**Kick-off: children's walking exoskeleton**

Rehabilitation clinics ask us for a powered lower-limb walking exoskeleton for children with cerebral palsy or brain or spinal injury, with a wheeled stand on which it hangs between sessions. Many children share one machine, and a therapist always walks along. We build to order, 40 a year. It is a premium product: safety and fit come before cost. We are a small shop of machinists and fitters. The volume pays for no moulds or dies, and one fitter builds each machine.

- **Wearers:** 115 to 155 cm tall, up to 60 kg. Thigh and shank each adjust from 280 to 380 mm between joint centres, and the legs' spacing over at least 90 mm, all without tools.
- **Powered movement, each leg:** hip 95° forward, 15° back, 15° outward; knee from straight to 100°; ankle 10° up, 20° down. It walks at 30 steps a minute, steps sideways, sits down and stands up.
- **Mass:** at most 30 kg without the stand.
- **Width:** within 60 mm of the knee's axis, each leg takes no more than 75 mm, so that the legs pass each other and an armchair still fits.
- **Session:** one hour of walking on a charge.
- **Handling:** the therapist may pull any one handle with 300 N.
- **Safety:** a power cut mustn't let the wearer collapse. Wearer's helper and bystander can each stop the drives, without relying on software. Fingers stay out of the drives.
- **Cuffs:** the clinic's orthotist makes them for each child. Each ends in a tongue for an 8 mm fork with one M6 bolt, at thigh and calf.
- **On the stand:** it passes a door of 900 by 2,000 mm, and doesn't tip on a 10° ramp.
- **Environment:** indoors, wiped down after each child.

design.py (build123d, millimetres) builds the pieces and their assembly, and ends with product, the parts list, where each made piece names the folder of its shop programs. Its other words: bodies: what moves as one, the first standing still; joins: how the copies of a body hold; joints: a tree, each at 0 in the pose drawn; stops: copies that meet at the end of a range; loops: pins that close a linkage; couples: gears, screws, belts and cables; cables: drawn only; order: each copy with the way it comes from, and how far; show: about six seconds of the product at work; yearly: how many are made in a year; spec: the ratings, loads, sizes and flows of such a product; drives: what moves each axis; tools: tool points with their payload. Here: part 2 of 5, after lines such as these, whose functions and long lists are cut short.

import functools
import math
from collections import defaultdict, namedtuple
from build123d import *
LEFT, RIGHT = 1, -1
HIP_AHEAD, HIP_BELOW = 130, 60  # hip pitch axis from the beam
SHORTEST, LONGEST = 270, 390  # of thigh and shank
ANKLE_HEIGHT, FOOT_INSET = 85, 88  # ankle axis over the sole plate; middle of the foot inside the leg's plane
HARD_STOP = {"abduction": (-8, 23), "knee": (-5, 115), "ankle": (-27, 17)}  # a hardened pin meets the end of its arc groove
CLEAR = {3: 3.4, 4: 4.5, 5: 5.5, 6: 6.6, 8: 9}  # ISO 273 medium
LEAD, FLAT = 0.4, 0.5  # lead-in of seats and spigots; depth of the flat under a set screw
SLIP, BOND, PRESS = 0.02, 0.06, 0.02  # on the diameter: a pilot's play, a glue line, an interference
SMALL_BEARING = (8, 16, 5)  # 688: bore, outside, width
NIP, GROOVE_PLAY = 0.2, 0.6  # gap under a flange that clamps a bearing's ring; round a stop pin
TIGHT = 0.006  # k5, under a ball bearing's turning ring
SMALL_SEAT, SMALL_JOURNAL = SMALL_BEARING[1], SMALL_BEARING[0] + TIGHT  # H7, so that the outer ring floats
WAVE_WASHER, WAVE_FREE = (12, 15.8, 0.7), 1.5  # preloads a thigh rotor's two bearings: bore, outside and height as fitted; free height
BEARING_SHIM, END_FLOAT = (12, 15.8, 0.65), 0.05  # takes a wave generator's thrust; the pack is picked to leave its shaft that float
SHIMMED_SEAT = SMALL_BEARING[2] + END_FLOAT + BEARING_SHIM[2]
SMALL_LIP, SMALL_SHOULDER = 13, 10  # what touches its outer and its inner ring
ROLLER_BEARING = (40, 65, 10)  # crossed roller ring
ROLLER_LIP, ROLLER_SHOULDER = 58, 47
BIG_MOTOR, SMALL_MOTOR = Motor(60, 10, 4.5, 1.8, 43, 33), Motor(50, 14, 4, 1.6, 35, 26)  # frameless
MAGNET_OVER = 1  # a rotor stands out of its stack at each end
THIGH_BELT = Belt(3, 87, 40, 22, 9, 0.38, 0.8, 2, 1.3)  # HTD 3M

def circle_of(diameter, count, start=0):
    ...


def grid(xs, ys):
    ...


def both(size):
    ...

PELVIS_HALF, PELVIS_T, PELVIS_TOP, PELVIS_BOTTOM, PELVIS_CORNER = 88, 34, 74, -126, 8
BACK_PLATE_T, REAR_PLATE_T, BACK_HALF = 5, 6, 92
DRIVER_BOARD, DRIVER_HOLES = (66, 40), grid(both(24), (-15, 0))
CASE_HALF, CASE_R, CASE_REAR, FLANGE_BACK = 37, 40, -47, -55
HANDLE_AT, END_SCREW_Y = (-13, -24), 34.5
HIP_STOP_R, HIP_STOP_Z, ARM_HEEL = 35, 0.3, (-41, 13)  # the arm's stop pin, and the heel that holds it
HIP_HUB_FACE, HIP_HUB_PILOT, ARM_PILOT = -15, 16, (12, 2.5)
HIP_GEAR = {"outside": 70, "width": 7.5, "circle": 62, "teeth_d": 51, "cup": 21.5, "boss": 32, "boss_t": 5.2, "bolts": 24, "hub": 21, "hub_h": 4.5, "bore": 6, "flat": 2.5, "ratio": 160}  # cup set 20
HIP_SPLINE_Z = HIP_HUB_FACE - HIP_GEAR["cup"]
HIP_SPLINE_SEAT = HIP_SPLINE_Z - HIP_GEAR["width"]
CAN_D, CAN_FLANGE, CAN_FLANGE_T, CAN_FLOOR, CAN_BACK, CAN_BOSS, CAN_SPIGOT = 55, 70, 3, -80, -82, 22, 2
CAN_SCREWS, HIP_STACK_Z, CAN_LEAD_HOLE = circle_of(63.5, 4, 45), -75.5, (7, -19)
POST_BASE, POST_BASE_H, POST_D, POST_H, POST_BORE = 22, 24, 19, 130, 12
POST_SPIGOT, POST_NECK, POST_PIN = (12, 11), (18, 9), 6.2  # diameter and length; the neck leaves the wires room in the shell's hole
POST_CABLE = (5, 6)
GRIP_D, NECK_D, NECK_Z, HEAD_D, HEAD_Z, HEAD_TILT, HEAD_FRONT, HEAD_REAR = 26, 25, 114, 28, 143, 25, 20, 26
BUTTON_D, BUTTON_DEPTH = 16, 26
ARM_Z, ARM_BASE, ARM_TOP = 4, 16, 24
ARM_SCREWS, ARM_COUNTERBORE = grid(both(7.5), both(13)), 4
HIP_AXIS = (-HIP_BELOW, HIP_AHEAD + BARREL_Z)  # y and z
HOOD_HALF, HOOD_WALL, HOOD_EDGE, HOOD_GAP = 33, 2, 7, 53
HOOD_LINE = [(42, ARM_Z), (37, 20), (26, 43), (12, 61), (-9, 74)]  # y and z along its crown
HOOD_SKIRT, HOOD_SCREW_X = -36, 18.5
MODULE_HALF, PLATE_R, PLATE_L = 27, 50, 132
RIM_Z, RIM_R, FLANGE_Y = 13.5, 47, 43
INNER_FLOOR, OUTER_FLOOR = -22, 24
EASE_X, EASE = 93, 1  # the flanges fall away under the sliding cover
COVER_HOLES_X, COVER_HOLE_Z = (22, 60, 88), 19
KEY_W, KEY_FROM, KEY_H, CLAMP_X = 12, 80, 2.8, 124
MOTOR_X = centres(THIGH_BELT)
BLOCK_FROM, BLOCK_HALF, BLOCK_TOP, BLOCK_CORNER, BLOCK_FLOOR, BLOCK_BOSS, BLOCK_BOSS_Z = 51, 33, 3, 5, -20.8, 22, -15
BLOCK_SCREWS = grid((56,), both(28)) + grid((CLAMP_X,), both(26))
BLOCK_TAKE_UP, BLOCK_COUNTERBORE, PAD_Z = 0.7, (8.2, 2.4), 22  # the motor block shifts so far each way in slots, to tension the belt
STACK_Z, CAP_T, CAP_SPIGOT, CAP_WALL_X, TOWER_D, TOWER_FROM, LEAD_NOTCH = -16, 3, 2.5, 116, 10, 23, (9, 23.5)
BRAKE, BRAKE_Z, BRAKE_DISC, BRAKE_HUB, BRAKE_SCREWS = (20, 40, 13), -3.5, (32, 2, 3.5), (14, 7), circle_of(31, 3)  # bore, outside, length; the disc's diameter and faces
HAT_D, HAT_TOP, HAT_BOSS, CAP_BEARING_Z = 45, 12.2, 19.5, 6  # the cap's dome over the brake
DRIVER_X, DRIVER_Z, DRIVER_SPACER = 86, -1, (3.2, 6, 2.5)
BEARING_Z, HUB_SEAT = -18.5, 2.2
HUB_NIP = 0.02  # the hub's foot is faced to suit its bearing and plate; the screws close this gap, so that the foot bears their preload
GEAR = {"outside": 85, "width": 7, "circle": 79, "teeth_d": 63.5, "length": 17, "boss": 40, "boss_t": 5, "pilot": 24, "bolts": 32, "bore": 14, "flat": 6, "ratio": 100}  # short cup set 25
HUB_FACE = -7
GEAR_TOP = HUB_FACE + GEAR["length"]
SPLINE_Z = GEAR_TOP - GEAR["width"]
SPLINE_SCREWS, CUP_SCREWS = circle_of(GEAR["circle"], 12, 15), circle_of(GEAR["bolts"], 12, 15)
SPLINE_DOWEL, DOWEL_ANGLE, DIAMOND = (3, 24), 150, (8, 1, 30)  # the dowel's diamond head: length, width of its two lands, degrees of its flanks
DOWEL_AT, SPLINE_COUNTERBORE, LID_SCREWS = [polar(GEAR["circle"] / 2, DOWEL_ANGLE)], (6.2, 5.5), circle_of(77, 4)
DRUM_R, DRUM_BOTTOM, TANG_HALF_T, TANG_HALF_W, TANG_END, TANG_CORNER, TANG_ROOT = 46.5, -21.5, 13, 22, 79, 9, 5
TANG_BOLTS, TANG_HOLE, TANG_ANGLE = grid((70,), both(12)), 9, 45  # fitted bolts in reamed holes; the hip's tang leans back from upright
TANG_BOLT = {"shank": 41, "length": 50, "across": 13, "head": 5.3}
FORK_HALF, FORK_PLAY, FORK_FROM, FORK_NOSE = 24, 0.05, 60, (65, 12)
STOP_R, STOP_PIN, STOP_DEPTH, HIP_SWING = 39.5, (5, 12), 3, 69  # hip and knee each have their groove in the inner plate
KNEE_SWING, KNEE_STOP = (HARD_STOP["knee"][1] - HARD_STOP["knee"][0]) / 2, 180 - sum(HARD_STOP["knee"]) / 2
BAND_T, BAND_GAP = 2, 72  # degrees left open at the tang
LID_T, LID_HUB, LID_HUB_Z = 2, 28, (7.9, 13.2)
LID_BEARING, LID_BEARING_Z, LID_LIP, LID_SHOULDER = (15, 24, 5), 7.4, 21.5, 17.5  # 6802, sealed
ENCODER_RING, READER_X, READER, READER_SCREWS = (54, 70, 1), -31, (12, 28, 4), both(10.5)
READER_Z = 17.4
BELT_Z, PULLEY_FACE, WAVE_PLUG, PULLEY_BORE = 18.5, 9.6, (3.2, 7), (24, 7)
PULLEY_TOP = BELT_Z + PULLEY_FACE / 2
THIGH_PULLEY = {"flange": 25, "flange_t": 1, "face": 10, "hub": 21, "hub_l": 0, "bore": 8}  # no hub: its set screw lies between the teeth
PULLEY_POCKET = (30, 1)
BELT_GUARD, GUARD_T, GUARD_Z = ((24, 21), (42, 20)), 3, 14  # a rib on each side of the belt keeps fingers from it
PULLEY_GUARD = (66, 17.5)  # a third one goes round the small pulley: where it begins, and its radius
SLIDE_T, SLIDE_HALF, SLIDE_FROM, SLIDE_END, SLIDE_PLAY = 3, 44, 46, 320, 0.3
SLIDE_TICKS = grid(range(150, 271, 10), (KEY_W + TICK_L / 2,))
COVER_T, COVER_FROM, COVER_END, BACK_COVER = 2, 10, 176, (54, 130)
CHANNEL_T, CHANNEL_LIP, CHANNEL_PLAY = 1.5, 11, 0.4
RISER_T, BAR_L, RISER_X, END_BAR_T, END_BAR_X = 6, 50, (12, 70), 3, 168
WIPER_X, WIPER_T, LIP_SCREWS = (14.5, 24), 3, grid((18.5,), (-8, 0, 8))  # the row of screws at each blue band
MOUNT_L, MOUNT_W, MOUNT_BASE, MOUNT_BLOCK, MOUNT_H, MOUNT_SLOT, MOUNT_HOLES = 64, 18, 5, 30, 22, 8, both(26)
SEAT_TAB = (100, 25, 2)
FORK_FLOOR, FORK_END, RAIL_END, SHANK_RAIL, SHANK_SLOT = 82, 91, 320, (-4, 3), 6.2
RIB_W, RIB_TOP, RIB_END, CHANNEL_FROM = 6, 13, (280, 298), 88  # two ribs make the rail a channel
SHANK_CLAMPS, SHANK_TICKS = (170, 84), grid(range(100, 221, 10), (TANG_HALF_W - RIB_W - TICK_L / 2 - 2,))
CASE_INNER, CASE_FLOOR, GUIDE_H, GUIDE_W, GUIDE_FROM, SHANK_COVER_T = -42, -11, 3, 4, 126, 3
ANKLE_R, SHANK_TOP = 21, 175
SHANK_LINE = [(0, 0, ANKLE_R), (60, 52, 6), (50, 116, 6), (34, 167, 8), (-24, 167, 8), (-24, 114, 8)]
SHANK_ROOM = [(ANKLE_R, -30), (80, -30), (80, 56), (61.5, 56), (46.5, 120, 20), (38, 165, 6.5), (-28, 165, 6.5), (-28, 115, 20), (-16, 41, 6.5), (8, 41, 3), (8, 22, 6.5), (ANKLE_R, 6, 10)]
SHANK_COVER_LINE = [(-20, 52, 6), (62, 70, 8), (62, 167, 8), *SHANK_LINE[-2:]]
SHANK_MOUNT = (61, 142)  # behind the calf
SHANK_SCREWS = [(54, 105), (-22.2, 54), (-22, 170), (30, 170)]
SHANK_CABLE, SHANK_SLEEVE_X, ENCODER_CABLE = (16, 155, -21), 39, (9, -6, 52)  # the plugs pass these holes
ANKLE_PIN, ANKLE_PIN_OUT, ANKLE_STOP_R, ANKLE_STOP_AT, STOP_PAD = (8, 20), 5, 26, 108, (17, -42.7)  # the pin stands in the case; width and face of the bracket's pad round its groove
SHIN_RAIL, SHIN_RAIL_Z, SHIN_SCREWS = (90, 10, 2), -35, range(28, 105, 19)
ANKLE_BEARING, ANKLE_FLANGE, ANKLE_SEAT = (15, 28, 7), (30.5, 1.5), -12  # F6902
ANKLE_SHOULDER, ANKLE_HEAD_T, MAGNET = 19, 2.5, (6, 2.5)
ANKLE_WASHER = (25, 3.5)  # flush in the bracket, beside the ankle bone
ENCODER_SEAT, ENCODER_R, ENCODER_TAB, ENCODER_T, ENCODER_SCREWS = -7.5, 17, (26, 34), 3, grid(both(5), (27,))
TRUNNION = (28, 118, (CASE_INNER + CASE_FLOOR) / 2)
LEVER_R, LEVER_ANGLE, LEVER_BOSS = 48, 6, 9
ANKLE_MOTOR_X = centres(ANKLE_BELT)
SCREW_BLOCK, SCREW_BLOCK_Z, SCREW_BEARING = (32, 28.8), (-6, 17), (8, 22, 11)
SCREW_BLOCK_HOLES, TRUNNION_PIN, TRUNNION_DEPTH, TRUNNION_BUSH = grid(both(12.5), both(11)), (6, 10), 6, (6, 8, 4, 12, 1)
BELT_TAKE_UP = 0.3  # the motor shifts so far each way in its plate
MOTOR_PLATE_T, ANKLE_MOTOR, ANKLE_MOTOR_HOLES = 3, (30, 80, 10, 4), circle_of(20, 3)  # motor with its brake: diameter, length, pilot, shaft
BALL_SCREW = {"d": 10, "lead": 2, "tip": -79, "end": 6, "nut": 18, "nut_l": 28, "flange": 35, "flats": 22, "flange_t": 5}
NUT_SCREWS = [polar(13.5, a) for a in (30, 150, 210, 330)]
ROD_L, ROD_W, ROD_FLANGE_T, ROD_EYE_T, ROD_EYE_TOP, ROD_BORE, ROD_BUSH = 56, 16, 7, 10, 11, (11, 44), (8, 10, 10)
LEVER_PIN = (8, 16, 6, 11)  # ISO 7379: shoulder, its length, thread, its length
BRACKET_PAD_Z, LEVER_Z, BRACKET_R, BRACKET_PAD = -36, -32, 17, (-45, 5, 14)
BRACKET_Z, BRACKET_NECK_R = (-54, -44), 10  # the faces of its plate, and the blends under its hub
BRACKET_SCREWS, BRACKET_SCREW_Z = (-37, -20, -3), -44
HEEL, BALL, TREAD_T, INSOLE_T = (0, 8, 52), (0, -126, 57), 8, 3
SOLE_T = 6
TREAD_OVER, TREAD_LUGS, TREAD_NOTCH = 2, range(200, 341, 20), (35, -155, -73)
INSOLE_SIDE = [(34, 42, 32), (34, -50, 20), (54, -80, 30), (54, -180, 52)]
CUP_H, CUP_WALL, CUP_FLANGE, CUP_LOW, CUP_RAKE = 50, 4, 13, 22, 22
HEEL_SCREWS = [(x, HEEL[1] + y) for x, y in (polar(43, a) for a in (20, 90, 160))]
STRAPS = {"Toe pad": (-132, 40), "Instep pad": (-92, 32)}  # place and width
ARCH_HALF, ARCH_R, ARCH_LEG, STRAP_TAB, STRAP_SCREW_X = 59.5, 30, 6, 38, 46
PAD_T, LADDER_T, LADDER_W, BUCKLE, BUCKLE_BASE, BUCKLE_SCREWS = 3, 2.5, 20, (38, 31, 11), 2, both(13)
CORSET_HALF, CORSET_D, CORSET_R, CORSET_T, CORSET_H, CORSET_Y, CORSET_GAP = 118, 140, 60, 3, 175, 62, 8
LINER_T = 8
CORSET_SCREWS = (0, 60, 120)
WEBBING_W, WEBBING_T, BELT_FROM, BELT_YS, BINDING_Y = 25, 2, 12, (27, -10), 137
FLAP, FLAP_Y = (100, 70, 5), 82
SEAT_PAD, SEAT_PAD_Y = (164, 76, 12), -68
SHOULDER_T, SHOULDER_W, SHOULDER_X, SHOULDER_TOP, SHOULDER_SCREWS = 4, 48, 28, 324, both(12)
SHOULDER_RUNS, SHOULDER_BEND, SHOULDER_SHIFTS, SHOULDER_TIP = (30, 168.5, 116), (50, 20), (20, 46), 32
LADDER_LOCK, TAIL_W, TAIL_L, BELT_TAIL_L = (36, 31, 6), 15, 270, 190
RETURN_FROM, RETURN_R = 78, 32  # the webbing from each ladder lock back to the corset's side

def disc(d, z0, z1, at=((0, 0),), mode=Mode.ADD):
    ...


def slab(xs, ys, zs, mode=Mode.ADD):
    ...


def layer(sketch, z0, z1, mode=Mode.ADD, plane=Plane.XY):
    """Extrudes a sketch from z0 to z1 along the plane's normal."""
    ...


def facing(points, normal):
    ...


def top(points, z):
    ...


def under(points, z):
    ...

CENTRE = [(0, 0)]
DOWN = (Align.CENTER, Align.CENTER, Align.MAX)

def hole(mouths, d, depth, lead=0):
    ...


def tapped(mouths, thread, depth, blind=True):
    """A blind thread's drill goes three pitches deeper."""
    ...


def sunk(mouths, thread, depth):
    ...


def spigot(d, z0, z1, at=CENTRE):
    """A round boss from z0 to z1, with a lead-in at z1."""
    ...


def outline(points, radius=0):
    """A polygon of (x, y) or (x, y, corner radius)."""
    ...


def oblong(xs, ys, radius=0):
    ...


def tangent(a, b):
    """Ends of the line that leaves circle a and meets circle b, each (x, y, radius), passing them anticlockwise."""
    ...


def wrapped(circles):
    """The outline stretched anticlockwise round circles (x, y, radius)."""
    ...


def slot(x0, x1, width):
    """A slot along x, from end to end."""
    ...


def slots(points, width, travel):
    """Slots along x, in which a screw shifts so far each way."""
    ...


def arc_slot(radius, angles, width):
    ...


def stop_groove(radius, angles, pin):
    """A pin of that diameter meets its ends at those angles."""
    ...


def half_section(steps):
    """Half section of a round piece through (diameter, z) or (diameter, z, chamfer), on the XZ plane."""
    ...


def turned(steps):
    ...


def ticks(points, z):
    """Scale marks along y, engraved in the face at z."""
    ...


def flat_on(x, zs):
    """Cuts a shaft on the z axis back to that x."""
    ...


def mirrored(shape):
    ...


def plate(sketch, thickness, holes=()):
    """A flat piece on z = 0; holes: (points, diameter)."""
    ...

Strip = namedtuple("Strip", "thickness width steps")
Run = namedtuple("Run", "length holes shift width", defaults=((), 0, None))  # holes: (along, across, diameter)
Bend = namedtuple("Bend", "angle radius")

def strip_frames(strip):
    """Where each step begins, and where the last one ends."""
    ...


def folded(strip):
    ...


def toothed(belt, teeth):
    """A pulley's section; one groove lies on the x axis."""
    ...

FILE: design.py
def make_hip_rotor_shaft():
    d, carrier, wave, end = SMALL_JOURNAL, SMALL_MOTOR.bore - BOND, HIP_GEAR["bore"] - SLIP, HIP_SPLINE_Z - 0.3
    rear, rotor = CAN_FLOOR - SMALL_BEARING[2], (HIP_STACK_Z - MAGNET_OVER, HIP_STACK_Z + SMALL_MOTOR.stack + MAGNET_OVER)
    hub = HIP_SPLINE_SEAT - HIP_GEAR["hub_h"]
    with BuildPart() as shaft:
        revolve(half_section([(0, rear), (d, rear, LEAD), (d, CAN_FLOOR), (SMALL_SHOULDER, CAN_FLOOR), (SMALL_SHOULDER, rotor[0] - 1.5), (carrier + 3, rotor[0] - 1.5), (carrier + 3, rotor[0]),
                         (carrier, rotor[0]), (carrier, rotor[1], LEAD), (SMALL_SHOULDER, rotor[1]), (SMALL_SHOULDER, FLANGE_BACK), (d, FLANGE_BACK), (d, hub, LEAD), (wave, hub), (wave, end, LEAD), (0, end)]), Axis.Z)
        flat_on(HIP_GEAR["flat"] - SLIP, (hub, end))
        tapped(top(CENTRE, end), 3, 8)
    return shaft.part


def make_handle_post():
    """Goes in without turning, with its wires threaded; a screw of the end plate pins it."""
    d, length, (neck, neck_h) = POST_SPIGOT[0] - SLIP, POST_SPIGOT[1], POST_NECK
    with BuildPart() as post:
        revolve(half_section([(0, -length), (d, -length, LEAD), (d, 0), (neck, 0, LEAD), (neck, neck_h), (POST_BASE, neck_h, LEAD), (POST_BASE, POST_BASE_H, LEAD), (POST_D, POST_BASE_H),
                              (POST_D, POST_H, LEAD), (POST_BORE, POST_H), (POST_BORE, 3.5), (0, 3.5)]), Axis.Z)
        hole(facing([(0, POST_BASE / 2, POST_CABLE[1])], (0, 1, 0)), POST_CABLE[0], POST_BASE / 2)
        hole(facing([(d, 0, END_SCREW_Y - CASE_R)], (1, 0, 0)), POST_PIN, 2 * d)
    return post.part


BUTTON_SEAT = Pos(Z=HEAD_Z) * Rot(X=HEAD_TILT - 90) * Pos(Z=HEAD_REAR)


def make_handle_head():
    """On the post's axis; the button faces rearward and up."""
    with BuildPart() as head:
        with Locations(BUTTON_SEAT):
            Cylinder(HEAD_D / 2, HEAD_FRONT + HEAD_REAR, align=DOWN)
        ends = head.edges().filter_by(GeomType.CIRCLE).sort_by(Axis.Y)
        fillet(ends[0], 6)
        fillet(head.edges().filter_by(GeomType.CIRCLE).sort_by(Axis.Y)[-1], 2)
        disc(NECK_D, NECK_Z, HEAD_Z)
        hole(under(CENTRE, NECK_Z), POST_D + 0.2, POST_H - NECK_Z, LEAD)
        hole(under(CENTRE, NECK_Z), POST_BORE, HEAD_Z - NECK_Z)
        hole([BUTTON_SEAT], BUTTON_D + 0.2, BUTTON_DEPTH + 12)
    return head.part


def on_tang(along, across):
    """A point of the hip drum's tang as y and z of the housing."""
    (ay, az), (cy, cz) = polar(along, -TANG_ANGLE), polar(across, 90 - TANG_ANGLE)
    return HIP_AXIS[0] + ay + cy, HIP_AXIS[1] + az + cz


ARM_SLOPE = (on_tang(TANG_END + 1, TANG_HALF_W), (ARM_TOP, ARM_BASE))
SLOPE_NORMAL = Vector(0, ARM_SLOPE[0][1] - ARM_SLOPE[1][1], ARM_SLOPE[1][0] - ARM_SLOPE[0][0]).normalized()
HOOD_SEATS = facing([Vector(x, *ARM_SLOPE[0]) * 0.6 + Vector(x, *ARM_SLOPE[1]) * 0.4 for x in both(HOOD_SCREW_X)], SLOPE_NORMAL)
HOOD_BOSS = 3


def tang_holes(mouths):
    """Through a fork from one cheek: reamed into the other, and tapped beyond."""
    hole(mouths, TANG_HOLE, TANG_BOLT["shank"] + 0.5)
    tapped(mouths, 8, 2 * FORK_HALF, blind=False)


def make_hip_arm():
    nose = [on_tang(*p) for p in ((FORK_FROM, -FORK_NOSE[1]), (FORK_FROM, FORK_NOSE[1]), (FORK_NOSE[0], TANG_HALF_W))]
    gap, bolts = TANG_HALF_T + FORK_PLAY, [on_tang(*p) for p in TANG_BOLTS]
    with BuildPart() as arm:
        layer(outline([(ARM_HEEL[0], ARM_Z), ARM_HEEL, *nose, *ARM_SLOPE, (ARM_TOP, ARM_Z, 0)], 2), *both(FORK_HALF), plane=Plane.YZ)
        slab(both(gap), both(HIP_AHEAD), (ARM_BASE, HIP_AHEAD), Mode.SUBTRACT)
        disc(ROLLER_SHOULDER, 0, ARM_Z)
        spigot(ARM_PILOT[0] - SLIP, 0, -ARM_PILOT[1])
        hole(top(ARM_SCREWS, ARM_BASE), CLEAR[6], ARM_BASE)
        hole(top(ARM_SCREWS, ARM_BASE), 10.5, ARM_COUNTERBORE)
        tang_holes(facing([(FORK_HALF, y, z) for y, z in bolts], (1, 0, 0)))
        hole(under([(0, -HIP_STOP_R)], ARM_Z), STOP_PIN[0] - PRESS, HIP_STOP_Z + STOP_PIN[1] - ARM_Z)
        tapped(HOOD_SEATS, 3, 6)
    return arm.part


def hood_body(wall):
    crown = [(y - wall * 0.8, z - wall * 0.6) for y, z in HOOD_LINE]
    with BuildPart() as body:
        with BuildSketch(Plane.YZ):
            with BuildLine():
                Spline(*crown)
                Polyline(crown[-1], (HOOD_SKIRT - wall, crown[-1][1]), (HOOD_SKIRT - wall, crown[0][1]), crown[0])
            make_face()
        extrude(amount=HOOD_HALF - wall, both=True)
        fillet([e for e in body.edges() if e.geom_type != GeomType.LINE], HOOD_EDGE - wall)
    return body.part


def make_hip_hood():
    outer, room = hood_body(0), hood_body(HOOD_WALL)
    with BuildPart() as hollow:
        add(room)
        hole([at * Rot(X=180) for at in HOOD_SEATS], 10, HOOD_HALF)  # bosses that rest on the arm
    with BuildPart() as hood:
        add(outer)
        add(hollow.part, mode=Mode.SUBTRACT)
        hole([at * Rot(X=180) for at in HOOD_SEATS], CLEAR[3], HOOD_HALF)
        hole([at * Pos(Z=HOOD_BOSS) * Rot(X=180) for at in HOOD_SEATS], 6.5, HOOD_HALF)
        hole(facing([(HOOD_HALF, *HIP_AXIS)], (1, 0, 0)), 2 * HOOD_GAP, 2 * HOOD_HALF)
    return hood.part


# ================================================================ hip and knee module
def side_plate(floor):
    """The tray whose floor lies at that z, with the key for a thigh slide on its outside."""
    side = math.copysign(1, floor)
    with BuildSketch() as shape:
        Circle(PLATE_R)
        add(outline([(0, -PLATE_R), (EASE_X, -PLATE_R), (PLATE_L, EASE - PLATE_R, 3), (PLATE_L, PLATE_R - EASE, 3), (EASE_X, PLATE_R), (0, PLATE_R)]))
    with BuildSketch() as room:
        Circle(RIM_R)
        add(oblong((0, PLATE_L + 1), both(FLANGE_Y)))
    with BuildPart() as tray:
        layer(shape.sketch, side * RIM_Z, side * MODULE_HALF)
        layer(room.sketch, side * RIM_Z, floor, Mode.SUBTRACT)
        layer(slot(KEY_FROM, PLATE_L, KEY_W), side * MODULE_HALF, side * (MODULE_HALF + KEY_H))
        if floor > PAD_Z:  # pads for the cap's towers and its end wall
            layer(slots(BLOCK_SCREWS[:2], TOWER_D + 2, BLOCK_TAKE_UP), PAD_Z, floor)
            layer(oblong((CAP_WALL_X, PLATE_L), both(BLOCK_HALF), BLOCK_CORNER), PAD_Z, floor)
        outside = top if side > 0 else under
        layer(slots(BLOCK_SCREWS, CLEAR[4], BLOCK_TAKE_UP), 0, side * MODULE_HALF, Mode.SUBTRACT)
        layer(slots(BLOCK_SCREWS, BLOCK_COUNTERBORE[0], BLOCK_TAKE_UP), side * (MODULE_HALF - BLOCK_COUNTERBORE[1]), side * MODULE_HALF, Mode.SUBTRACT)
        hole(outside([(CLAMP_X, 0)], side * (MODULE_HALF + KEY_H)), 8.5, MODULE_HALF)
        for way in both(1):
            tapped(facing([(x, way * PLATE_R, side * COVER_HOLE_Z) for x in COVER_HOLES_X], (0, way, 0)), 3, PLATE_R - FLANGE_Y + 1, blind=False)
    return tray.part


def make_inner_plate():
    tray = side_plate(INNER_FLOOR)
    with BuildPart() as inner:
        add(tray)
        disc(ROLLER_SHOULDER, INNER_FLOOR, BEARING_Z)
        hole(top(CENTRE, BEARING_Z), ROLLER_BEARING[0] + SLIP, HUB_SEAT, LEAD)
        tapped(top(CUP_SCREWS, BEARING_Z), 4, MODULE_HALF + BEARING_Z, blind=False)
        for angles in ((180 - HIP_SWING, 180 + HIP_SWING), both(KNEE_SWING)):
            layer(stop_groove(STOP_R, angles, STOP_PIN[0]), INNER_FLOOR - STOP_DEPTH, INNER_FLOOR, Mode.SUBTRACT)
    return inner.part


def pulley_guard():
    start, radius = PULLEY_GUARD
    with BuildSketch() as rib:
        add(Pos(MOTOR_X) * arc_slot(radius, both(90), GUARD_T))
        for y in both(radius):
            add(wrapped([(start, y, GUARD_T / 2), (MOTOR_X, y, GUARD_T / 2)]))
    return rib.sketch


def make_outer_plate():
    tray = side_plate(OUTER_FLOOR)
    with BuildPart() as outer:
        add(tray)
        layer(Pos(READER_X + 2) * oblong(both(4), both(READER[1] / 2), 3), READER_Z, OUTER_FLOOR)
        for way in both(1):
            layer(wrapped([(x, way * y, GUARD_T / 2) for x, y in BELT_GUARD]), GUARD_Z, OUTER_FLOOR)
        layer(pulley_guard(), GUARD_Z, OUTER_FLOOR)
        tapped(under(grid((READER_X + 2,), READER_SCREWS), READER_Z), 3, 5)
        hole(under([(MOTOR_X, 0)], OUTER_FLOOR), *PULLEY_POCKET)
    return outer.part


def make_drum():
    seat = BEARING_Z + ROLLER_BEARING[2] - NIP
    with BuildSketch() as shape:
        Circle(DRUM_R)
        add(outline([(0, -TANG_HALF_W), (TANG_END, -TANG_HALF_W, TANG_CORNER), (TANG_END, TANG_HALF_W, TANG_CORNER), (0, TANG_HALF_W)]))
        fillet([v for v in shape.vertices() if abs(abs(v.Y) - TANG_HALF_W) < 0.01 and v.X < DRUM_R], TANG_ROOT + 1.5)
    with BuildPart() as drum:
        layer(shape.sketch, *both(TANG_HALF_T))
        disc(2 * DRUM_R, DRUM_BOTTOM, -TANG_HALF_T)
        hole(top(CENTRE, TANG_HALF_T), GEAR["outside"], TANG_HALF_T - seat, LEAD)
        hole(top(CENTRE, seat), ROLLER_BEARING[1], seat - BEARING_Z, LEAD)
        hole(top(CENTRE, seat), ROLLER_LIP, seat - DRUM_BOTTOM)
        hole(under(SPLINE_SCREWS, DRUM_BOTTOM), CLEAR[3], seat - DRUM_BOTTOM)
        hole(under(SPLINE_SCREWS, DRUM_BOTTOM), *SPLINE_COUNTERBORE)
        hole(top(DOWEL_AT, seat), SPLINE_DOWEL[0] - PRESS, seat - GEAR_TOP + SPLINE_DOWEL[1])
        hole(under([polar(STOP_R, a) for a in (-KNEE_STOP, 0, KNEE_STOP)], DRUM_BOTTOM), STOP_PIN[0] - PRESS, STOP_PIN[1] - STOP_DEPTH)
        hole(top(TANG_BOLTS, TANG_HALF_T), TANG_HOLE, 2 * TANG_HALF_T)
    return drum.part


BLUE_BAND = Strip(BAND_T, 2 * TANG_HALF_T, [Bend(360 - BAND_GAP, DRUM_R + BOND)])


def make_blue_band():
    return folded(BLUE_BAND)


def make_gear_spacer():
    """Clamps the output bearing's outer ring under the circular spline."""
    seat, d, cup, lip = BEARING_Z + ROLLER_BEARING[2], GEAR["outside"] - 0.1, GEAR["teeth_d"] + 3.5, ROLLER_LIP + 2
    with BuildPart() as spacer:
        revolve(half_section([(lip, seat), (d, seat, LEAD), (d, SPLINE_Z, LEAD), (cup, SPLINE_Z, LEAD), (cup, seat + 4.3), (lip, seat + 1)]), Axis.Z)
        hole(top(SPLINE_SCREWS, SPLINE_Z), CLEAR[3], SPLINE_Z - seat)
        hole(top(DOWEL_AT, SPLINE_Z), SPLINE_DOWEL[0] + SLIP, SPLINE_Z - seat)
    return spacer.part


def make_fixed_hub():
    d, foot, seat = ROLLER_BEARING[0], BEARING_Z - HUB_SEAT + HUB_NIP, BEARING_Z + ROLLER_BEARING[2]
    pilot, nose = GEAR["pilot"] - SLIP, HUB_FACE + 2
    lip = nose - SHIMMED_SEAT
    with BuildPart() as hub:
        revolve(half_section([(BEARING_SHIM[0], foot), (d, foot, LEAD), (d, seat), (ROLLER_SHOULDER, seat), (ROLLER_SHOULDER, HUB_FACE), (pilot, HUB_FACE), (pilot, nose, LEAD),
                         (SMALL_SEAT, nose, LEAD), (SMALL_SEAT, lip), (BEARING_SHIM[0], lip)]), Axis.Z)
        hole(top(CUP_SCREWS, HUB_FACE), CLEAR[4], HUB_FACE - foot)
    return hub.part


def make_gear_lid():
    """Centred in the circular spline's bore of the drum; it carries the input shaft's upper bearing and centres the encoder's ring."""
    d, face, (low, high), lip = GEAR["outside"] - SLIP, GEAR_TOP + LID_T, LID_HUB_Z, LID_BEARING_Z + LID_BEARING[2]
    step, step_top = ENCODER_RING[0] - BOND, face + 0.7
    with BuildPart() as lid:
        revolve(half_section([(LID_BEARING[1], low, LEAD), (LID_HUB, low, LEAD), (LID_HUB, GEAR_TOP), (d, GEAR_TOP, 0.3), (d, face), (step, face), (step, step_top), (LID_HUB, step_top),
                              (LID_HUB, high), (LID_LIP, high), (LID_LIP, lip), (LID_BEARING[1], lip)]), Axis.Z)
        sunk(top(LID_SCREWS, face), 3, LID_T)
    return lid.part


def make_input_shaft():
    """The large pulley and the wave generator's shaft in one."""
    d, wave, nose, face = SMALL_JOURNAL, GEAR["bore"] - 2 * SLIP, HUB_FACE + 2, PULLEY_TOP - PULLEY_FACE
    journal, shoulder = LID_BEARING[0] + TIGHT, LID_BEARING_Z + LID_BEARING[2]
    with BuildPart() as shaft:
        revolve(half_section([(0, nose - SMALL_BEARING[2]), (d, nose - SMALL_BEARING[2], LEAD), (d, nose), (SMALL_SHOULDER, nose), (SMALL_SHOULDER, WAVE_PLUG[0]), (wave, WAVE_PLUG[0], LEAD),
                         (wave, WAVE_PLUG[1]), (journal, WAVE_PLUG[1], 0.3), (journal, shoulder), (LID_SHOULDER, shoulder), (LID_SHOULDER, face), (0, face)]), Axis.Z)
        flat_on(GEAR["flat"] - SLIP, WAVE_PLUG)
        layer(toothed(THIGH_BELT, THIGH_BELT.big), face, PULLEY_TOP)
        hole(top(CENTRE, PULLEY_TOP), *PULLEY_BORE, LEAD)
    return shaft.part


def block_outline():
    return oblong((BLOCK_FROM, PLATE_L), both(BLOCK_HALF), BLOCK_CORNER)


MOTOR_AT, STUD_ROOM = [(MOTOR_X, 0)], 10.2  # round the thigh lever's stud


def make_motor_block():
    with BuildPart() as block:
        layer(block_outline(), INNER_FLOOR, BLOCK_TOP)
        hole(top(MOTOR_AT, BLOCK_TOP), BIG_MOTOR.outside + BOND, BLOCK_TOP - STACK_Z, LEAD)
        hole(top(MOTOR_AT, BLOCK_TOP), BIG_MOTOR.outside - 2, BLOCK_TOP - BLOCK_FLOOR)
        disc(BLOCK_BOSS, BLOCK_FLOOR, BLOCK_BOSS_Z, MOTOR_AT)
        hole(top(MOTOR_AT, BLOCK_BOSS_Z), SMALL_SEAT, SMALL_BEARING[2] + WAVE_WASHER[2], LEAD)
        hole(top(MOTOR_AT, BLOCK_BOSS_Z), WAVE_WASHER[0], BLOCK_BOSS_Z - INNER_FLOOR)
        tapped(top(BLOCK_SCREWS, BLOCK_TOP), 4, BLOCK_TOP - INNER_FLOOR, blind=False)
        hole(top([(CLAMP_X, 0)], BLOCK_TOP), STUD_ROOM, BLOCK_TOP - INNER_FLOOR)
        for way in both(1):
            tapped(facing([(DRIVER_X + x, way * BLOCK_HALF, DRIVER_Z + z) for x, z in DRIVER_HOLES], (0, way, 0)), 3, 5)
    return block.part


def make_motor_cap():
    """Closes the motor, houses its brake, and holds the two side plates apart."""
    deck, foot, ceiling = BLOCK_TOP + CAP_T, BLOCK_TOP - CAP_SPIGOT, BRAKE_Z + BRAKE[2]
    with BuildPart() as cap:
        layer(block_outline(), BLOCK_TOP, deck)
        layer(oblong((CAP_WALL_X, PLATE_L), both(BLOCK_HALF), BLOCK_CORNER), deck, PAD_Z)
        for way in both(1):
            layer(oblong((BLOCK_FROM, BLOCK_FROM + TOWER_D), sorted((way * TOWER_FROM, way * BLOCK_HALF)), BLOCK_CORNER - 0.1), deck, PAD_Z)
        spigot(BIG_MOTOR.outside - BOND, BLOCK_TOP, foot, MOTOR_AT)
        disc(HAT_D, deck, HAT_TOP, MOTOR_AT)
        hole(under(MOTOR_AT, foot), BRAKE[1] + 1, ceiling - foot)
        disc(HAT_BOSS, CAP_BEARING_Z, ceiling, MOTOR_AT)
        hole(under(MOTOR_AT, CAP_BEARING_Z), SMALL_SEAT, SMALL_BEARING[2], LEAD)
        hole(under(MOTOR_AT, CAP_BEARING_Z), SMALL_LIP, HAT_TOP - CAP_BEARING_Z)
        sunk(top([(MOTOR_X + x, y) for x, y in BRAKE_SCREWS], HAT_TOP), 3, HAT_TOP - ceiling)
        hole(top(BLOCK_SCREWS, PAD_Z), CLEAR[4], PAD_Z - BLOCK_TOP)
        hole(top([(CLAMP_X, 0)], PAD_Z), STUD_ROOM, PAD_Z - BLOCK_TOP)
        for turn in both(90):  # open notches, so that the leads keep their plugs
            layer(Pos(MOTOR_X) * Rot(Z=turn) * slot(LEAD_NOTCH[1], 2 * BLOCK_HALF, LEAD_NOTCH[0]), foot, deck, Mode.SUBTRACT)
    return cap.part


ROTOR_FLAT = (THIGH_PULLEY["bore"] / 2 - FLAT, HAT_TOP)  # under the pulley's set screw: its x, and where it begins
BRAKE_FLAT = (SMALL_SHOULDER / 2 - FLAT, BRAKE_Z)  # in the brake's hub


def make_rotor_shaft():
    d, carrier, foot = SMALL_JOURNAL, BIG_MOTOR.bore - BOND, BLOCK_BOSS_Z - SMALL_BEARING[2]
    web, collar = BLOCK_BOSS_Z + 1, STACK_Z + BIG_MOTOR.stack + MAGNET_OVER
    with BuildPart() as shaft:
        revolve(half_section([(0, foot), (d, foot, LEAD), (d, BLOCK_BOSS_Z), (SMALL_SHOULDER, BLOCK_BOSS_Z), (SMALL_SHOULDER, web), (carrier, web, LEAD), (carrier, collar), (carrier + 3, collar),
                              (carrier + 3, collar + 1), (SMALL_SHOULDER, collar + 1), (SMALL_SHOULDER, CAP_BEARING_Z), (d, CAP_BEARING_Z), (d, OUTER_FLOOR, LEAD), (0, OUTER_FLOOR)]), Axis.Z)
        flat_on(BRAKE_FLAT[0], (BRAKE_FLAT[1], CAP_BEARING_Z))
        flat_on(ROTOR_FLAT[0], (ROTOR_FLAT[1], OUTER_FLOOR))
    return shaft.part


# ================================================================ thigh
def make_thigh_slide():
    """x runs up from the knee axis. The short slot fits the knee module's key; the hip module's key runs in the long one."""
    width = KEY_W + SLIDE_PLAY
    with BuildPart() as slide:
        layer(wrapped([(SLIDE_FROM + 5, SLIDE_HALF - 5, 5), (SLIDE_FROM + 5, 5 - SLIDE_HALF, 5), (SLIDE_END - SLIDE_HALF, 0, SLIDE_HALF)]), 0, SLIDE_T)
        layer(slot(KEY_FROM - SLIDE_PLAY / 2, PLATE_L + SLIDE_PLAY / 2, width), 0, SLIDE_T, Mode.SUBTRACT)
        layer(slot(SHORTEST - PLATE_L, LONGEST - KEY_FROM, width), 0, SLIDE_T, Mode.SUBTRACT)
        layer(slots(BLOCK_SCREWS, CLEAR[4], BLOCK_TAKE_UP), 0, SLIDE_T, Mode.SUBTRACT)
        ticks(SLIDE_TICKS, SLIDE_T)
    return slide.part


CHANNEL_HALF = MODULE_HALF + CHANNEL_PLAY - CHANNEL_T  # of its flat web
CHANNEL_MIDDLE = (COVER_FROM + COVER_END) / 2
CHANNEL_HOLES = [(CHANNEL_HALF + z, x - CHANNEL_MIDDLE, CLEAR[3]) for x in (COVER_HOLES_X[0], END_BAR_X) for z in both(COVER_HOLE_Z)]
CHANNEL_HOLES += [(CHANNEL_HALF + z, x - CHANNEL_MIDDLE, CLEAR[3]) for x, z in LIP_SCREWS]
CHANNEL_SIDE = Run(CHANNEL_LIP - 2 * CHANNEL_T)
UPPER_COVER = Strip(CHANNEL_T, COVER_END - COVER_FROM, [CHANNEL_SIDE, Bend(90, CHANNEL_T), Run(2 * CHANNEL_HALF, CHANNEL_HOLES), Bend(90, CHANNEL_T), CHANNEL_SIDE])


def make_upper_cover():
    return folded(UPPER_COVER)


def make_lower_cover():
    return plate(oblong((COVER_FROM, COVER_END), both(MODULE_HALF), 2), COVER_T, [(grid(COVER_HOLES_X[::2], both(COVER_HOLE_Z)) + LIP_SCREWS, CLEAR[3])])


def make_band_wiper():
    """Closes the gap between the lower cover and the knee's band."""
    return plate(oblong(WIPER_X, both(TANG_HALF_T), 1), WIPER_T, [(LIP_SCREWS, 3)])


def make_back_cover():
    return plate(oblong(BACK_COVER, both(MODULE_HALF), 2), COVER_T, [(grid(COVER_HOLES_X[1:], both(COVER_HOLE_Z)), CLEAR[3])])


def make_cover_riser():
    """Lifts the upper cover, so that the lower one slides under it."""
    with BuildPart() as riser:
        layer(oblong(RISER_X, both(BAR_L / 2), 2), 0, RISER_T)
        layer(oblong((WIPER_X[1], RISER_X[1] - 4), both(COVER_HOLE_Z - 7), 3), 0, RISER_T, Mode.SUBTRACT)
        tapped(top(LIP_SCREWS, RISER_T), 3, RISER_T, blind=False)
        hole(top(grid(COVER_HOLES_X[:1], both(COVER_HOLE_Z)), RISER_T), CLEAR[3], RISER_T)
        sunk(top(grid(COVER_HOLES_X[1:2], both(COVER_HOLE_Z)), RISER_T), 3, RISER_T)
    return riser.part


def make_cover_end_bar():
    return plate(oblong(both(COVER_END - END_BAR_X), both(BAR_L / 2), 2), END_BAR_T, [(grid((0,), both(COVER_HOLE_Z)), 3)])


def make_cuff_mount():
    """The fork into which a cuff's tongue is bolted."""
    with BuildPart() as mount:
        layer(oblong(both(MOUNT_L / 2), both(MOUNT_W / 2), 4), 0, MOUNT_BASE)
        layer(oblong(both(MOUNT_BLOCK / 2), both(MOUNT_W / 2), 2), MOUNT_BASE, MOUNT_H)
        slab(both(MOUNT_SLOT / 2), both(MOUNT_W), (MOUNT_BASE, MOUNT_H), Mode.SUBTRACT)
        hole(top(grid(MOUNT_HOLES, (0,)), MOUNT_BASE), CLEAR[4], MOUNT_BASE)
        bolt = (MOUNT_BASE + MOUNT_H) / 2
        hole(facing([(MOUNT_BLOCK / 2, 0, bolt)], (1, 0, 0)), CLEAR[6], MOUNT_BLOCK / 2)
        tapped(facing([(-MOUNT_BLOCK / 2, 0, bolt)], (-1, 0, 0)), 6, MOUNT_BLOCK / 2, blind=False)
    return mount.part


def make_seat_tab():
    """One end of the seat strap; x runs inward from the leg's plane."""
    length, width, thickness = SEAT_TAB
    return plate(oblong((-MODULE_HALF, length - MODULE_HALF), both(width / 2), 2), thickness, [(grid(both(COVER_HOLE_Z), (0,)), CLEAR[3])])


# ================================================================ shank
def make_upper_shank():
    """x runs down from the knee axis."""
    gap, (inner, outer), shoulder = TANG_HALF_T + FORK_PLAY, SHANK_RAIL, FORK_FLOOR + 2
    side = outline([(FORK_FROM, -FORK_HALF), (shoulder, -FORK_HALF, 4), (FORK_END, -gap, 4), (FORK_END, inner, 3.1), (RAIL_END, inner), (RAIL_END, outer), (RIB_END[1], outer, 6.5),
                    (RIB_END[0], RIB_TOP, 10), (FORK_END, RIB_TOP, 3.1), (shoulder, FORK_HALF, 4), (FORK_FROM, FORK_HALF), (FORK_FROM, gap), (FORK_FLOOR, gap, 3.1), (FORK_FLOOR, -gap, 3.1), (FORK_FROM, -gap)])
    half = [(FORK_FROM, -FORK_NOSE[1]), (FORK_NOSE[0], -TANG_HALF_W), (RAIL_END, -TANG_HALF_W, 18)]
    with BuildPart() as shank:
        layer(side, *both(TANG_HALF_W), plane=Plane.XZ)
        layer(outline(half + [(x, -y, *r) for x, y, *r in half[::-1]]), *both(FORK_HALF), Mode.INTERSECT)
        layer(slot(SHORTEST - SHANK_CLAMPS[0] - 3, LONGEST - SHANK_CLAMPS[1] + 3, SHANK_SLOT), inner, outer, Mode.SUBTRACT)
        layer(oblong((CHANNEL_FROM, 2 * RAIL_END), both(TANG_HALF_W - RIB_W), 8.5), outer, FORK_HALF, Mode.SUBTRACT)
        tang_holes(top(TANG_BOLTS, FORK_HALF))
        ticks(SHANK_TICKS, outer)
    return shank.part


SHANK_MOUNT_SCREWS = [(SHANK_MOUNT[0], SHANK_MOUNT[1] + y) for y in MOUNT_HOLES]
ANKLE_PIN_AT = polar(ANKLE_STOP_R, ANKLE_STOP_AT)

SHIN_FACE = tangent(SHANK_LINE[-1], SHANK_LINE[0])
SHIN_UP = (SHIN_FACE[0] - SHIN_FACE[1]).normalized()
SHIN_NORMAL = Vector(-SHIN_UP.Y, SHIN_UP.X)
SHIN_POINTS = [SHIN_FACE[1] + SHIN_UP * up + Vector(0, 0, SHIN_RAIL_Z) for up in SHIN_SCREWS]


def encoder_outline(play, top_y):
    with BuildSketch() as shape:
        Circle(ENCODER_R - 0.5 + play)
        add(outline([(way * (ENCODER_TAB[0] / 2 + play), y, r) for way, y, r in ((-1, 0, 0), (1, 0, 0), (1, top_y, 5.5), (-1, top_y, 5.5))]))
    return shape.sketch


@functools.cache
def make_left_shank_case():
    face, guide = SHANK_RAIL[0], TANG_HALF_W + FORK_PLAY
    with BuildPart() as case:
        layer(wrapped(SHANK_LINE), CASE_INNER, face)
        layer(outline(SHANK_ROOM), CASE_INNER, CASE_FLOOR, Mode.SUBTRACT)
        for way in both(1):  # guides of the upper shank's rail
            layer(Pos(way * (guide + GUIDE_W / 2)) * oblong(both(GUIDE_W / 2), (GUIDE_FROM, SHANK_TOP - 2), 1.5), face, face + GUIDE_H)
        layer(encoder_outline(0.5, ENCODER_CABLE[2] + ENCODER_CABLE[0]), ENCODER_SEAT, face, Mode.SUBTRACT)
        hole(top(CENTRE, ENCODER_SEAT), ANKLE_FLANGE[0] + 1.5, ENCODER_SEAT - ANKLE_SEAT)
        hole(top(CENTRE, ANKLE_SEAT), ANKLE_BEARING[1] - PRESS, ANKLE_SEAT - CASE_INNER, LEAD)
        hole(under(CENTRE, CASE_INNER), ANKLE_BEARING[1] - PRESS, LEAD, LEAD)
        hole(top([TRUNNION[:2]], face), TRUNNION_BUSH[1], face - CASE_FLOOR)
        hole(top([ENCODER_CABLE[1:]], ENCODER_SEAT), ENCODER_CABLE[0], ENCODER_SEAT - CASE_FLOOR)
        tapped(top(ENCODER_SCREWS, ENCODER_SEAT), 3, 6)
        tapped(top([(0, SHANK_CLAMPS[0])], face), 6, 9)
        tapped(top([(0, SHANK_CLAMPS[1])], face), 6, face - CASE_FLOOR, blind=False)
        tapped(under(SHANK_SCREWS, CASE_INNER), 4, 9.5)
        hole(under([ANKLE_PIN_AT], CASE_INNER), ANKLE_PIN[0] - PRESS, ANKLE_PIN[1] - ANKLE_PIN_OUT, LEAD)
        tapped(facing(SHIN_POINTS[:-1], SHIN_NORMAL), 3, 5)
        tapped(facing(SHIN_POINTS[-1:], SHIN_NORMAL), 3, 8, blind=False)
        hole(facing([(50, *SHANK_CABLE[1:])], (1, 0, 0)), SHANK_CABLE[0], 20)
    return case.part


def make_right_shank_case():
    return mirrored(make_left_shank_case())


def make_shank_cover():
    return plate(wrapped(SHANK_COVER_LINE), SHANK_COVER_T, [(SHANK_SCREWS + SHANK_MOUNT_SCREWS, CLEAR[4]), ([TRUNNION[:2]], TRUNNION_BUSH[1])])


def make_shin_rail():
    length, width, thickness = SHIN_RAIL
    middle = (SHIN_SCREWS[0] + SHIN_SCREWS[-1]) / 2
    return plate(slot(middle - length / 2, middle + length / 2, width), thickness, [(grid(SHIN_SCREWS, (0,)), CLEAR[3])])


def make_screw_block():
    low, high = SCREW_BLOCK_Z
    with BuildPart() as block:
        layer(oblong(both(SCREW_BLOCK[0] / 2), both(SCREW_BLOCK[1] / 2), 2), low, high)
        hole(top(CENTRE, high), SCREW_BEARING[1], SCREW_BEARING[2], LEAD)
        hole(top(CENTRE, high), SCREW_BEARING[1] - 4, SCREW_BEARING[2] + 1)
        hole(top(CENTRE, high), BALL_SCREW["d"] + 2, high - low)
        tapped(top(SCREW_BLOCK_HOLES, high), 3, 8)
        for way in both(1):
            hole(facing([(0, way * SCREW_BLOCK[1] / 2, 0)], (0, way, 0)), TRUNNION_PIN[0] - PRESS, TRUNNION_DEPTH)
    return block.part


MOTOR_PLATE_SCREWS = [(ANKLE_MOTOR_X + x, y) for x, y in ANKLE_MOTOR_HOLES]


def make_motor_plate():
    x, y = SCREW_BLOCK[0] / 2 - 2, SCREW_BLOCK[1] / 2 - 2
    holes = [(CENTRE, SCREW_BEARING[1] - 3), ([(ANKLE_MOTOR_X, 0)], ANKLE_MOTOR[2] + 2 * BELT_TAKE_UP), (SCREW_BLOCK_HOLES, CLEAR[3]), (MOTOR_PLATE_SCREWS, 3 + 2 * BELT_TAKE_UP)]
    return plate(wrapped([(-x, y, 2), (-x, -y, 2), (ANKLE_MOTOR_X, 0, y + 2)]), MOTOR_PLATE_T, holes)


def make_pushrod():
    """The eye lies at the origin; the ball nut's flange bolts to its top."""
    half, flange, neck = ROD_W / 2, BALL_SCREW["flange"] / 2, ROD_L - ROD_FLANGE_T
    with BuildSketch() as shape:
        Circle(half)
        add(outline([(-half, 0), (half, 0), (half, neck), (flange, neck), (flange, ROD_L), (-flange, ROD_L), (-flange, neck), (-half, neck)]))
    with BuildPart() as rod:
        layer(shape.sketch, *both(BALL_SCREW["flats"] / 2), plane=Plane.XZ)
        for way in both(1):
            slab(both(flange), (way * half, way * flange), (-flange, neck), Mode.SUBTRACT)
            slab(both(flange), (way * ROD_EYE_T / 2, way * flange), (-flange, ROD_EYE_TOP), Mode.SUBTRACT)
        hole(facing([(0, ROD_EYE_T / 2, 0)], (0, 1, 0)), ROD_BUSH[1] - PRESS, ROD_EYE_T, LEAD)
        hole(top(CENTRE, ROD_L), *ROD_BORE)
        tapped(top(NUT_SCREWS, ROD_L), 4, ROD_FLANGE_T, blind=False)
    return rod.part


OUTER_BEARING_TOP, INNER_BEARING_FOOT = ANKLE_SEAT + ANKLE_FLANGE[1], CASE_INNER - ANKLE_FLANGE[1]
HEAD_ROOM = (11, 1.5)  # in the ankle shaft's end, for its screw's head


def make_ankle_shaft():
    d, head, foot = ANKLE_BEARING[0], OUTER_BEARING_TOP + ANKLE_HEAD_T, BRACKET_Z[0] + ANKLE_WASHER[1] + 0.5
    with BuildPart() as shaft:
        revolve(half_section([(0, foot), (d - SLIP, foot, LEAD), (d - SLIP, OUTER_BEARING_TOP), (ANKLE_SHOULDER, OUTER_BEARING_TOP), (ANKLE_SHOULDER, head, LEAD), (0, head)]), Axis.Z)
        hole(top(CENTRE, head), MAGNET[0] + 0.1, MAGNET[1])
        tapped(under(CENTRE, foot), 8, 18)
        hole(under(CENTRE, foot), *HEAD_ROOM)
    return shaft.part


def make_ankle_sleeve():
    low, high = INNER_BEARING_FOOT + 2 * ANKLE_BEARING[2], OUTER_BEARING_TOP - ANKLE_BEARING[2]
    return turned([(ANKLE_BEARING[0] + 0.2, low), (ANKLE_SHOULDER, low, LEAD), (ANKLE_SHOULDER, high, LEAD), (ANKLE_BEARING[0] + 0.2, high)])


# ================================================================ foot
LEVER_AT = polar(LEVER_R, LEVER_ANGLE)
LEVER_SEAT = TRUNNION[2] + ROD_EYE_T / 2 + 0.5 - LEVER_PIN[1]


@functools.cache
def make_left_foot_bracket():
    front, rear, high = BRACKET_PAD
    swing = [ANKLE_STOP_AT + a for a in HARD_STOP["ankle"]]
    pad, groove = arc_slot(ANKLE_STOP_R, swing, STOP_PAD[0]), stop_groove(ANKLE_STOP_R, swing, ANKLE_PIN[0])
    lever = wrapped([(0, 0, BRACKET_R), (*LEVER_AT, LEVER_BOSS), *[(*polar(ANKLE_STOP_R, a), STOP_PAD[0] / 2 + 2) for a in swing]])
    leg = outline([(front, -ANKLE_HEIGHT), (rear, -ANKLE_HEIGHT), (rear, high - ANKLE_HEIGHT), (BRACKET_R - 3, 0), (3 - BRACKET_R, 0), (-BRACKET_R - 2, 2.4 * high - ANKLE_HEIGHT, 25), (front, high - ANKLE_HEIGHT)])
    with BuildSketch() as shape:
        add(lever)
        add(leg)
        fillet([v for v in shape.vertices() if -BRACKET_R - 1 < v.Y < -5 and 8 < abs(v.X) < BRACKET_R], BRACKET_NECK_R)
    with BuildPart() as bracket:
        layer(shape.sketch, *BRACKET_Z)
        slab((front, rear), (-ANKLE_HEIGHT, high - ANKLE_HEIGHT), (BRACKET_Z[1], BRACKET_PAD_Z))
        layer(pad, BRACKET_Z[1], STOP_PAD[1])
        layer(groove, CASE_INNER - ANKLE_PIN_OUT - 0.5, STOP_PAD[1], Mode.SUBTRACT)
        disc(ANKLE_SHOULDER, BRACKET_Z[1], INNER_BEARING_FOOT)
        hole(under(CENTRE, BRACKET_Z[0]), ANKLE_WASHER[0] + 0.4, ANKLE_WASHER[1])
        disc(2 * LEVER_BOSS - 2, BRACKET_Z[1], LEVER_Z, [LEVER_AT])
        hole(top(CENTRE, INNER_BEARING_FOOT), ANKLE_BEARING[0], INNER_BEARING_FOOT - BRACKET_Z[0], LEAD)
        hole(top([LEVER_AT], LEVER_Z), LEVER_PIN[0], LEVER_Z - LEVER_SEAT)
        tapped(top([LEVER_AT], LEVER_SEAT), LEVER_PIN[2], LEVER_SEAT - BRACKET_Z[0], blind=False)
        tapped(facing([(x, -ANKLE_HEIGHT, BRACKET_SCREW_Z) for x in BRACKET_SCREWS], (0, -1, 0)), 5, 9)
    return bracket.part


def make_right_foot_bracket():
    return mirrored(make_left_foot_bracket())


SOLE_BOLTS = grid((FOOT_INSET + BRACKET_SCREW_Z,), BRACKET_SCREWS)
STRAP_SCREWS = grid(both(STRAP_SCREW_X), [y for y, _ in STRAPS.values()])


def make_sole_plate():
    """y runs rearward from the ankle axis. Turned over, it is the other foot's."""
    return plate(wrapped([HEEL, BALL]), SOLE_T, [(SOLE_BOLTS, CLEAR[5]), (HEEL_SCREWS + STRAP_SCREWS, 4)])


def make_tread():
    inner, front, rear = TREAD_NOTCH
    with BuildSketch() as shape:
        add(wrapped([(x, y, r + TREAD_OVER) for x, y, r in (HEEL, BALL)]))
        for way in both(1):  # room for the straps' ends
            add(oblong(sorted((way * inner, way * 2 * BALL[2])), (front, rear), 3), mode=Mode.SUBTRACT)
        with Locations(*[Vector(BALL[:2]) + Vector(polar(BALL[2] + TREAD_OVER + 2, a)) for a in TREAD_LUGS[1:-1]]):
            Circle(5, mode=Mode.SUBTRACT)
    return plate(shape.sketch, TREAD_T, [(SOLE_BOLTS, 11)])


def make_insole():
    return plate(outline(INSOLE_SIDE + [(-x, y, r) for x, y, r in INSOLE_SIDE[::-1]]), INSOLE_T)


def make_heel_cup():
    r, y = HEEL[2], HEEL[1]
    side = outline([(y, 0), (y + r + 1, 0), (y + r + 1, CUP_H + 1), (y + CUP_RAKE, CUP_H + 1, 18), (y, CUP_LOW, 8)])
    with BuildPart() as cup:
        with BuildSketch(Plane.XZ.offset(-y)) as wall:
            add(outline([(r - CUP_WALL - CUP_FLANGE, 0), (r, 0), (r, CUP_H, 1.5), (r - CUP_WALL, CUP_H, 1.5), (r - CUP_WALL, INSOLE_T), (r - CUP_WALL - CUP_FLANGE, INSOLE_T)]))
        revolve(axis=Axis((0, y, 0), (0, 0, 1)), revolution_arc=180)
        layer(side, *both(r + 1), Mode.INTERSECT, Plane.YZ)
        hole(top(HEEL_SCREWS, INSOLE_T), CLEAR[4], INSOLE_T)
    return cup.part


ARCH_TOP = ARCH_LEG + PAD_T - SOLE_T + ARCH_R + PAD_T  # outside of a pad, over the sole plate
STRAP_HOLE = [(STRAP_SCREW_X - STRAP_TAB, 0, CLEAR[4])]


def foot_pad(width):
    crown = ARCH_HALF - ARCH_R
    return Strip(PAD_T, width, [Run(ARCH_HALF - PAD_T - STRAP_TAB, STRAP_HOLE), Bend(90, PAD_T), Run(ARCH_LEG), Bend(90, ARCH_R),
                                Run(2 * crown, [(crown, y, CLEAR[3]) for y in BUCKLE_SCREWS]), Bend(80, ARCH_R), Run(ARCH_LEG)])


TOE_PAD, INSTEP_PAD = (foot_pad(width) for _, width in STRAPS.values())


def make_toe_pad():
    return folded(TOE_PAD)


def make_instep_pad():
    return folded(INSTEP_PAD)


# ================================================================ harness
CORSET_FLAT = CORSET_HALF - CORSET_R
CORSET_FRONT, CORSET_SIDE = Run(CORSET_FLAT - CORSET_GAP), Run(CORSET_D - 2 * CORSET_R)


def corset_layer(thickness, outside, hole_d):
    turn, back = Bend(90, outside - thickness), Run(2 * CORSET_FLAT, [(CORSET_FLAT, y - CORSET_Y, hole_d) for y in CORSET_SCREWS])
    return Strip(thickness, CORSET_H, [CORSET_FRONT, turn, CORSET_SIDE, turn, back, turn, CORSET_SIDE, turn, CORSET_FRONT])


CORSET, CORSET_LINER = corset_layer(CORSET_T, CORSET_R, CLEAR[5]), corset_layer(LINER_T, CORSET_R - CORSET_T, 17)
CORSET_BELT = Strip(WEBBING_T, WEBBING_W, [Run(CORSET_FLAT - BELT_FROM), Bend(90, CORSET_R), CORSET_SIDE])


def shoulder_strap(side):
    """Hangs from the top of the back plate, over the corset's rim."""
    (anchor, slope, drop), (angle, radius) = SHOULDER_RUNS, SHOULDER_BEND
    return Strip(SHOULDER_T, SHOULDER_W, [Run(anchor, [(anchor / 2, y, CLEAR[4]) for y in SHOULDER_SCREWS]), Bend(angle, radius), Run(slope, (), side * SHOULDER_SHIFTS[0]),
                                          Bend(-angle, radius), Run(drop, (), side * SHOULDER_SHIFTS[1], SHOULDER_TIP)])


LEFT_SHOULDER_STRAP, RIGHT_SHOULDER_STRAP = shoulder_strap(LEFT), shoulder_strap(RIGHT)
SHOULDER_TIP_AT = (Pos(SHOULDER_X, SHOULDER_TOP, PELVIS_T / 2 + BACK_PLATE_T) * Rot(Z=-90) * strip_frames(LEFT_SHOULDER_STRAP)[-1]).position
RETURN_DROP = SHOULDER_TIP_AT.Z - WEBBING_T - RETURN_R - (PELVIS_T / 2 + BACK_PLATE_T + CORSET_R)
RETURN_STRAP = Strip(WEBBING_T, WEBBING_W, [Run(CORSET_HALF + WEBBING_T - RETURN_R - RETURN_FROM), Bend(90, RETURN_R), Run(round(RETURN_DROP))])


def make_return_strap():
    return folded(RETURN_STRAP)


def make_corset():
    return folded(CORSET)


def make_corset_liner():
    return folded(CORSET_LINER)


def make_corset_belt():
    return folded(CORSET_BELT)


def make_left_shoulder_strap():
    return folded(LEFT_SHOULDER_STRAP)


def make_right_shoulder_strap():
    return folded(RIGHT_SHOULDER_STRAP)


def make_corset_flap():
    return plate(oblong(both(FLAP[0] / 2), both(FLAP[1] / 2), 8), FLAP[2])


def make_seat_pad():
    return plate(oblong(both(SEAT_PAD[0] / 2), both(SEAT_PAD[1] / 2), 14), SEAT_PAD[2])


def make_strap_tail():
    return plate(oblong((0, TAIL_L), both(TAIL_W / 2), 2), WEBBING_T)


def make_belt_tail():
    return plate(oblong((0, BELT_TAIL_L), both(TAIL_W / 2), 2), WEBBING_T)


# ================================================================ bought parts
Screw = namedtuple("Screw", "kind thread length")
CAP, BUTTON, SUNK, SET = "Cap screw", "Button screw", "Countersunk screw", "Set screw"
STANDARD = {CAP: "ISO4762", BUTTON: "ISO7380", SUNK: "ISO10642", SET: "ISO4026"}
WASHER, LARGE_WASHER, CLAMP_WASHER = (4.3, 9, 0.8), (5.3, 15, 1), (8.4, 23, 4)  # ISO 7089 M4, ISO 7093 M5, DIN 6340 M8
LEVER_WASHER, END_WASHER = (6.4, 12, 1.6), (3.2, 9, 0.8)  # ISO 7089 M6, ISO 7093 M3
POST_SLEEVE, SHANK_SLEEVE = (3.8, POST_CABLE[0] - BOND, 3), (14.8, SHANK_CABLE[0] - BOND, 6)  # bore, outside, length
CamLever = namedtuple("CamLever", "thread stud length cam")
THIGH_LEVER, SMALL_LEVER = CamLever(8, 80, 100, 26), CamLever(6, 15, 70, 18)
WIDTH_LEVER = {"stud": 16, "length": 45, "hub": 14, "high": 20}
STANDOFF_AF, STANDOFF_STUD = 7, 8
SIDE_BUCKLE = (49, 31, 8)
LADDER_ARCH = ARCH_HALF + PAD_T
LADDER_STRAP = Strip(LADDER_T, LADDER_W, [Run(LADDER_ARCH - PAD_T - STRAP_TAB, STRAP_HOLE), Bend(90, PAD_T), Run(ARCH_LEG + BUCKLE_BASE), Bend(90, ARCH_R + PAD_T), Run(80), Bend(22, 30), Run(24)])


def hexagon(across, z0, z1, mode=Mode.ADD):
    layer(outline(circle_of(across / math.cos(math.pi / 6), 6)), z0, z1, mode)


def threaded(d, start, length):
    return [(0, -length), (d, -length, d / 10), (d, start)]
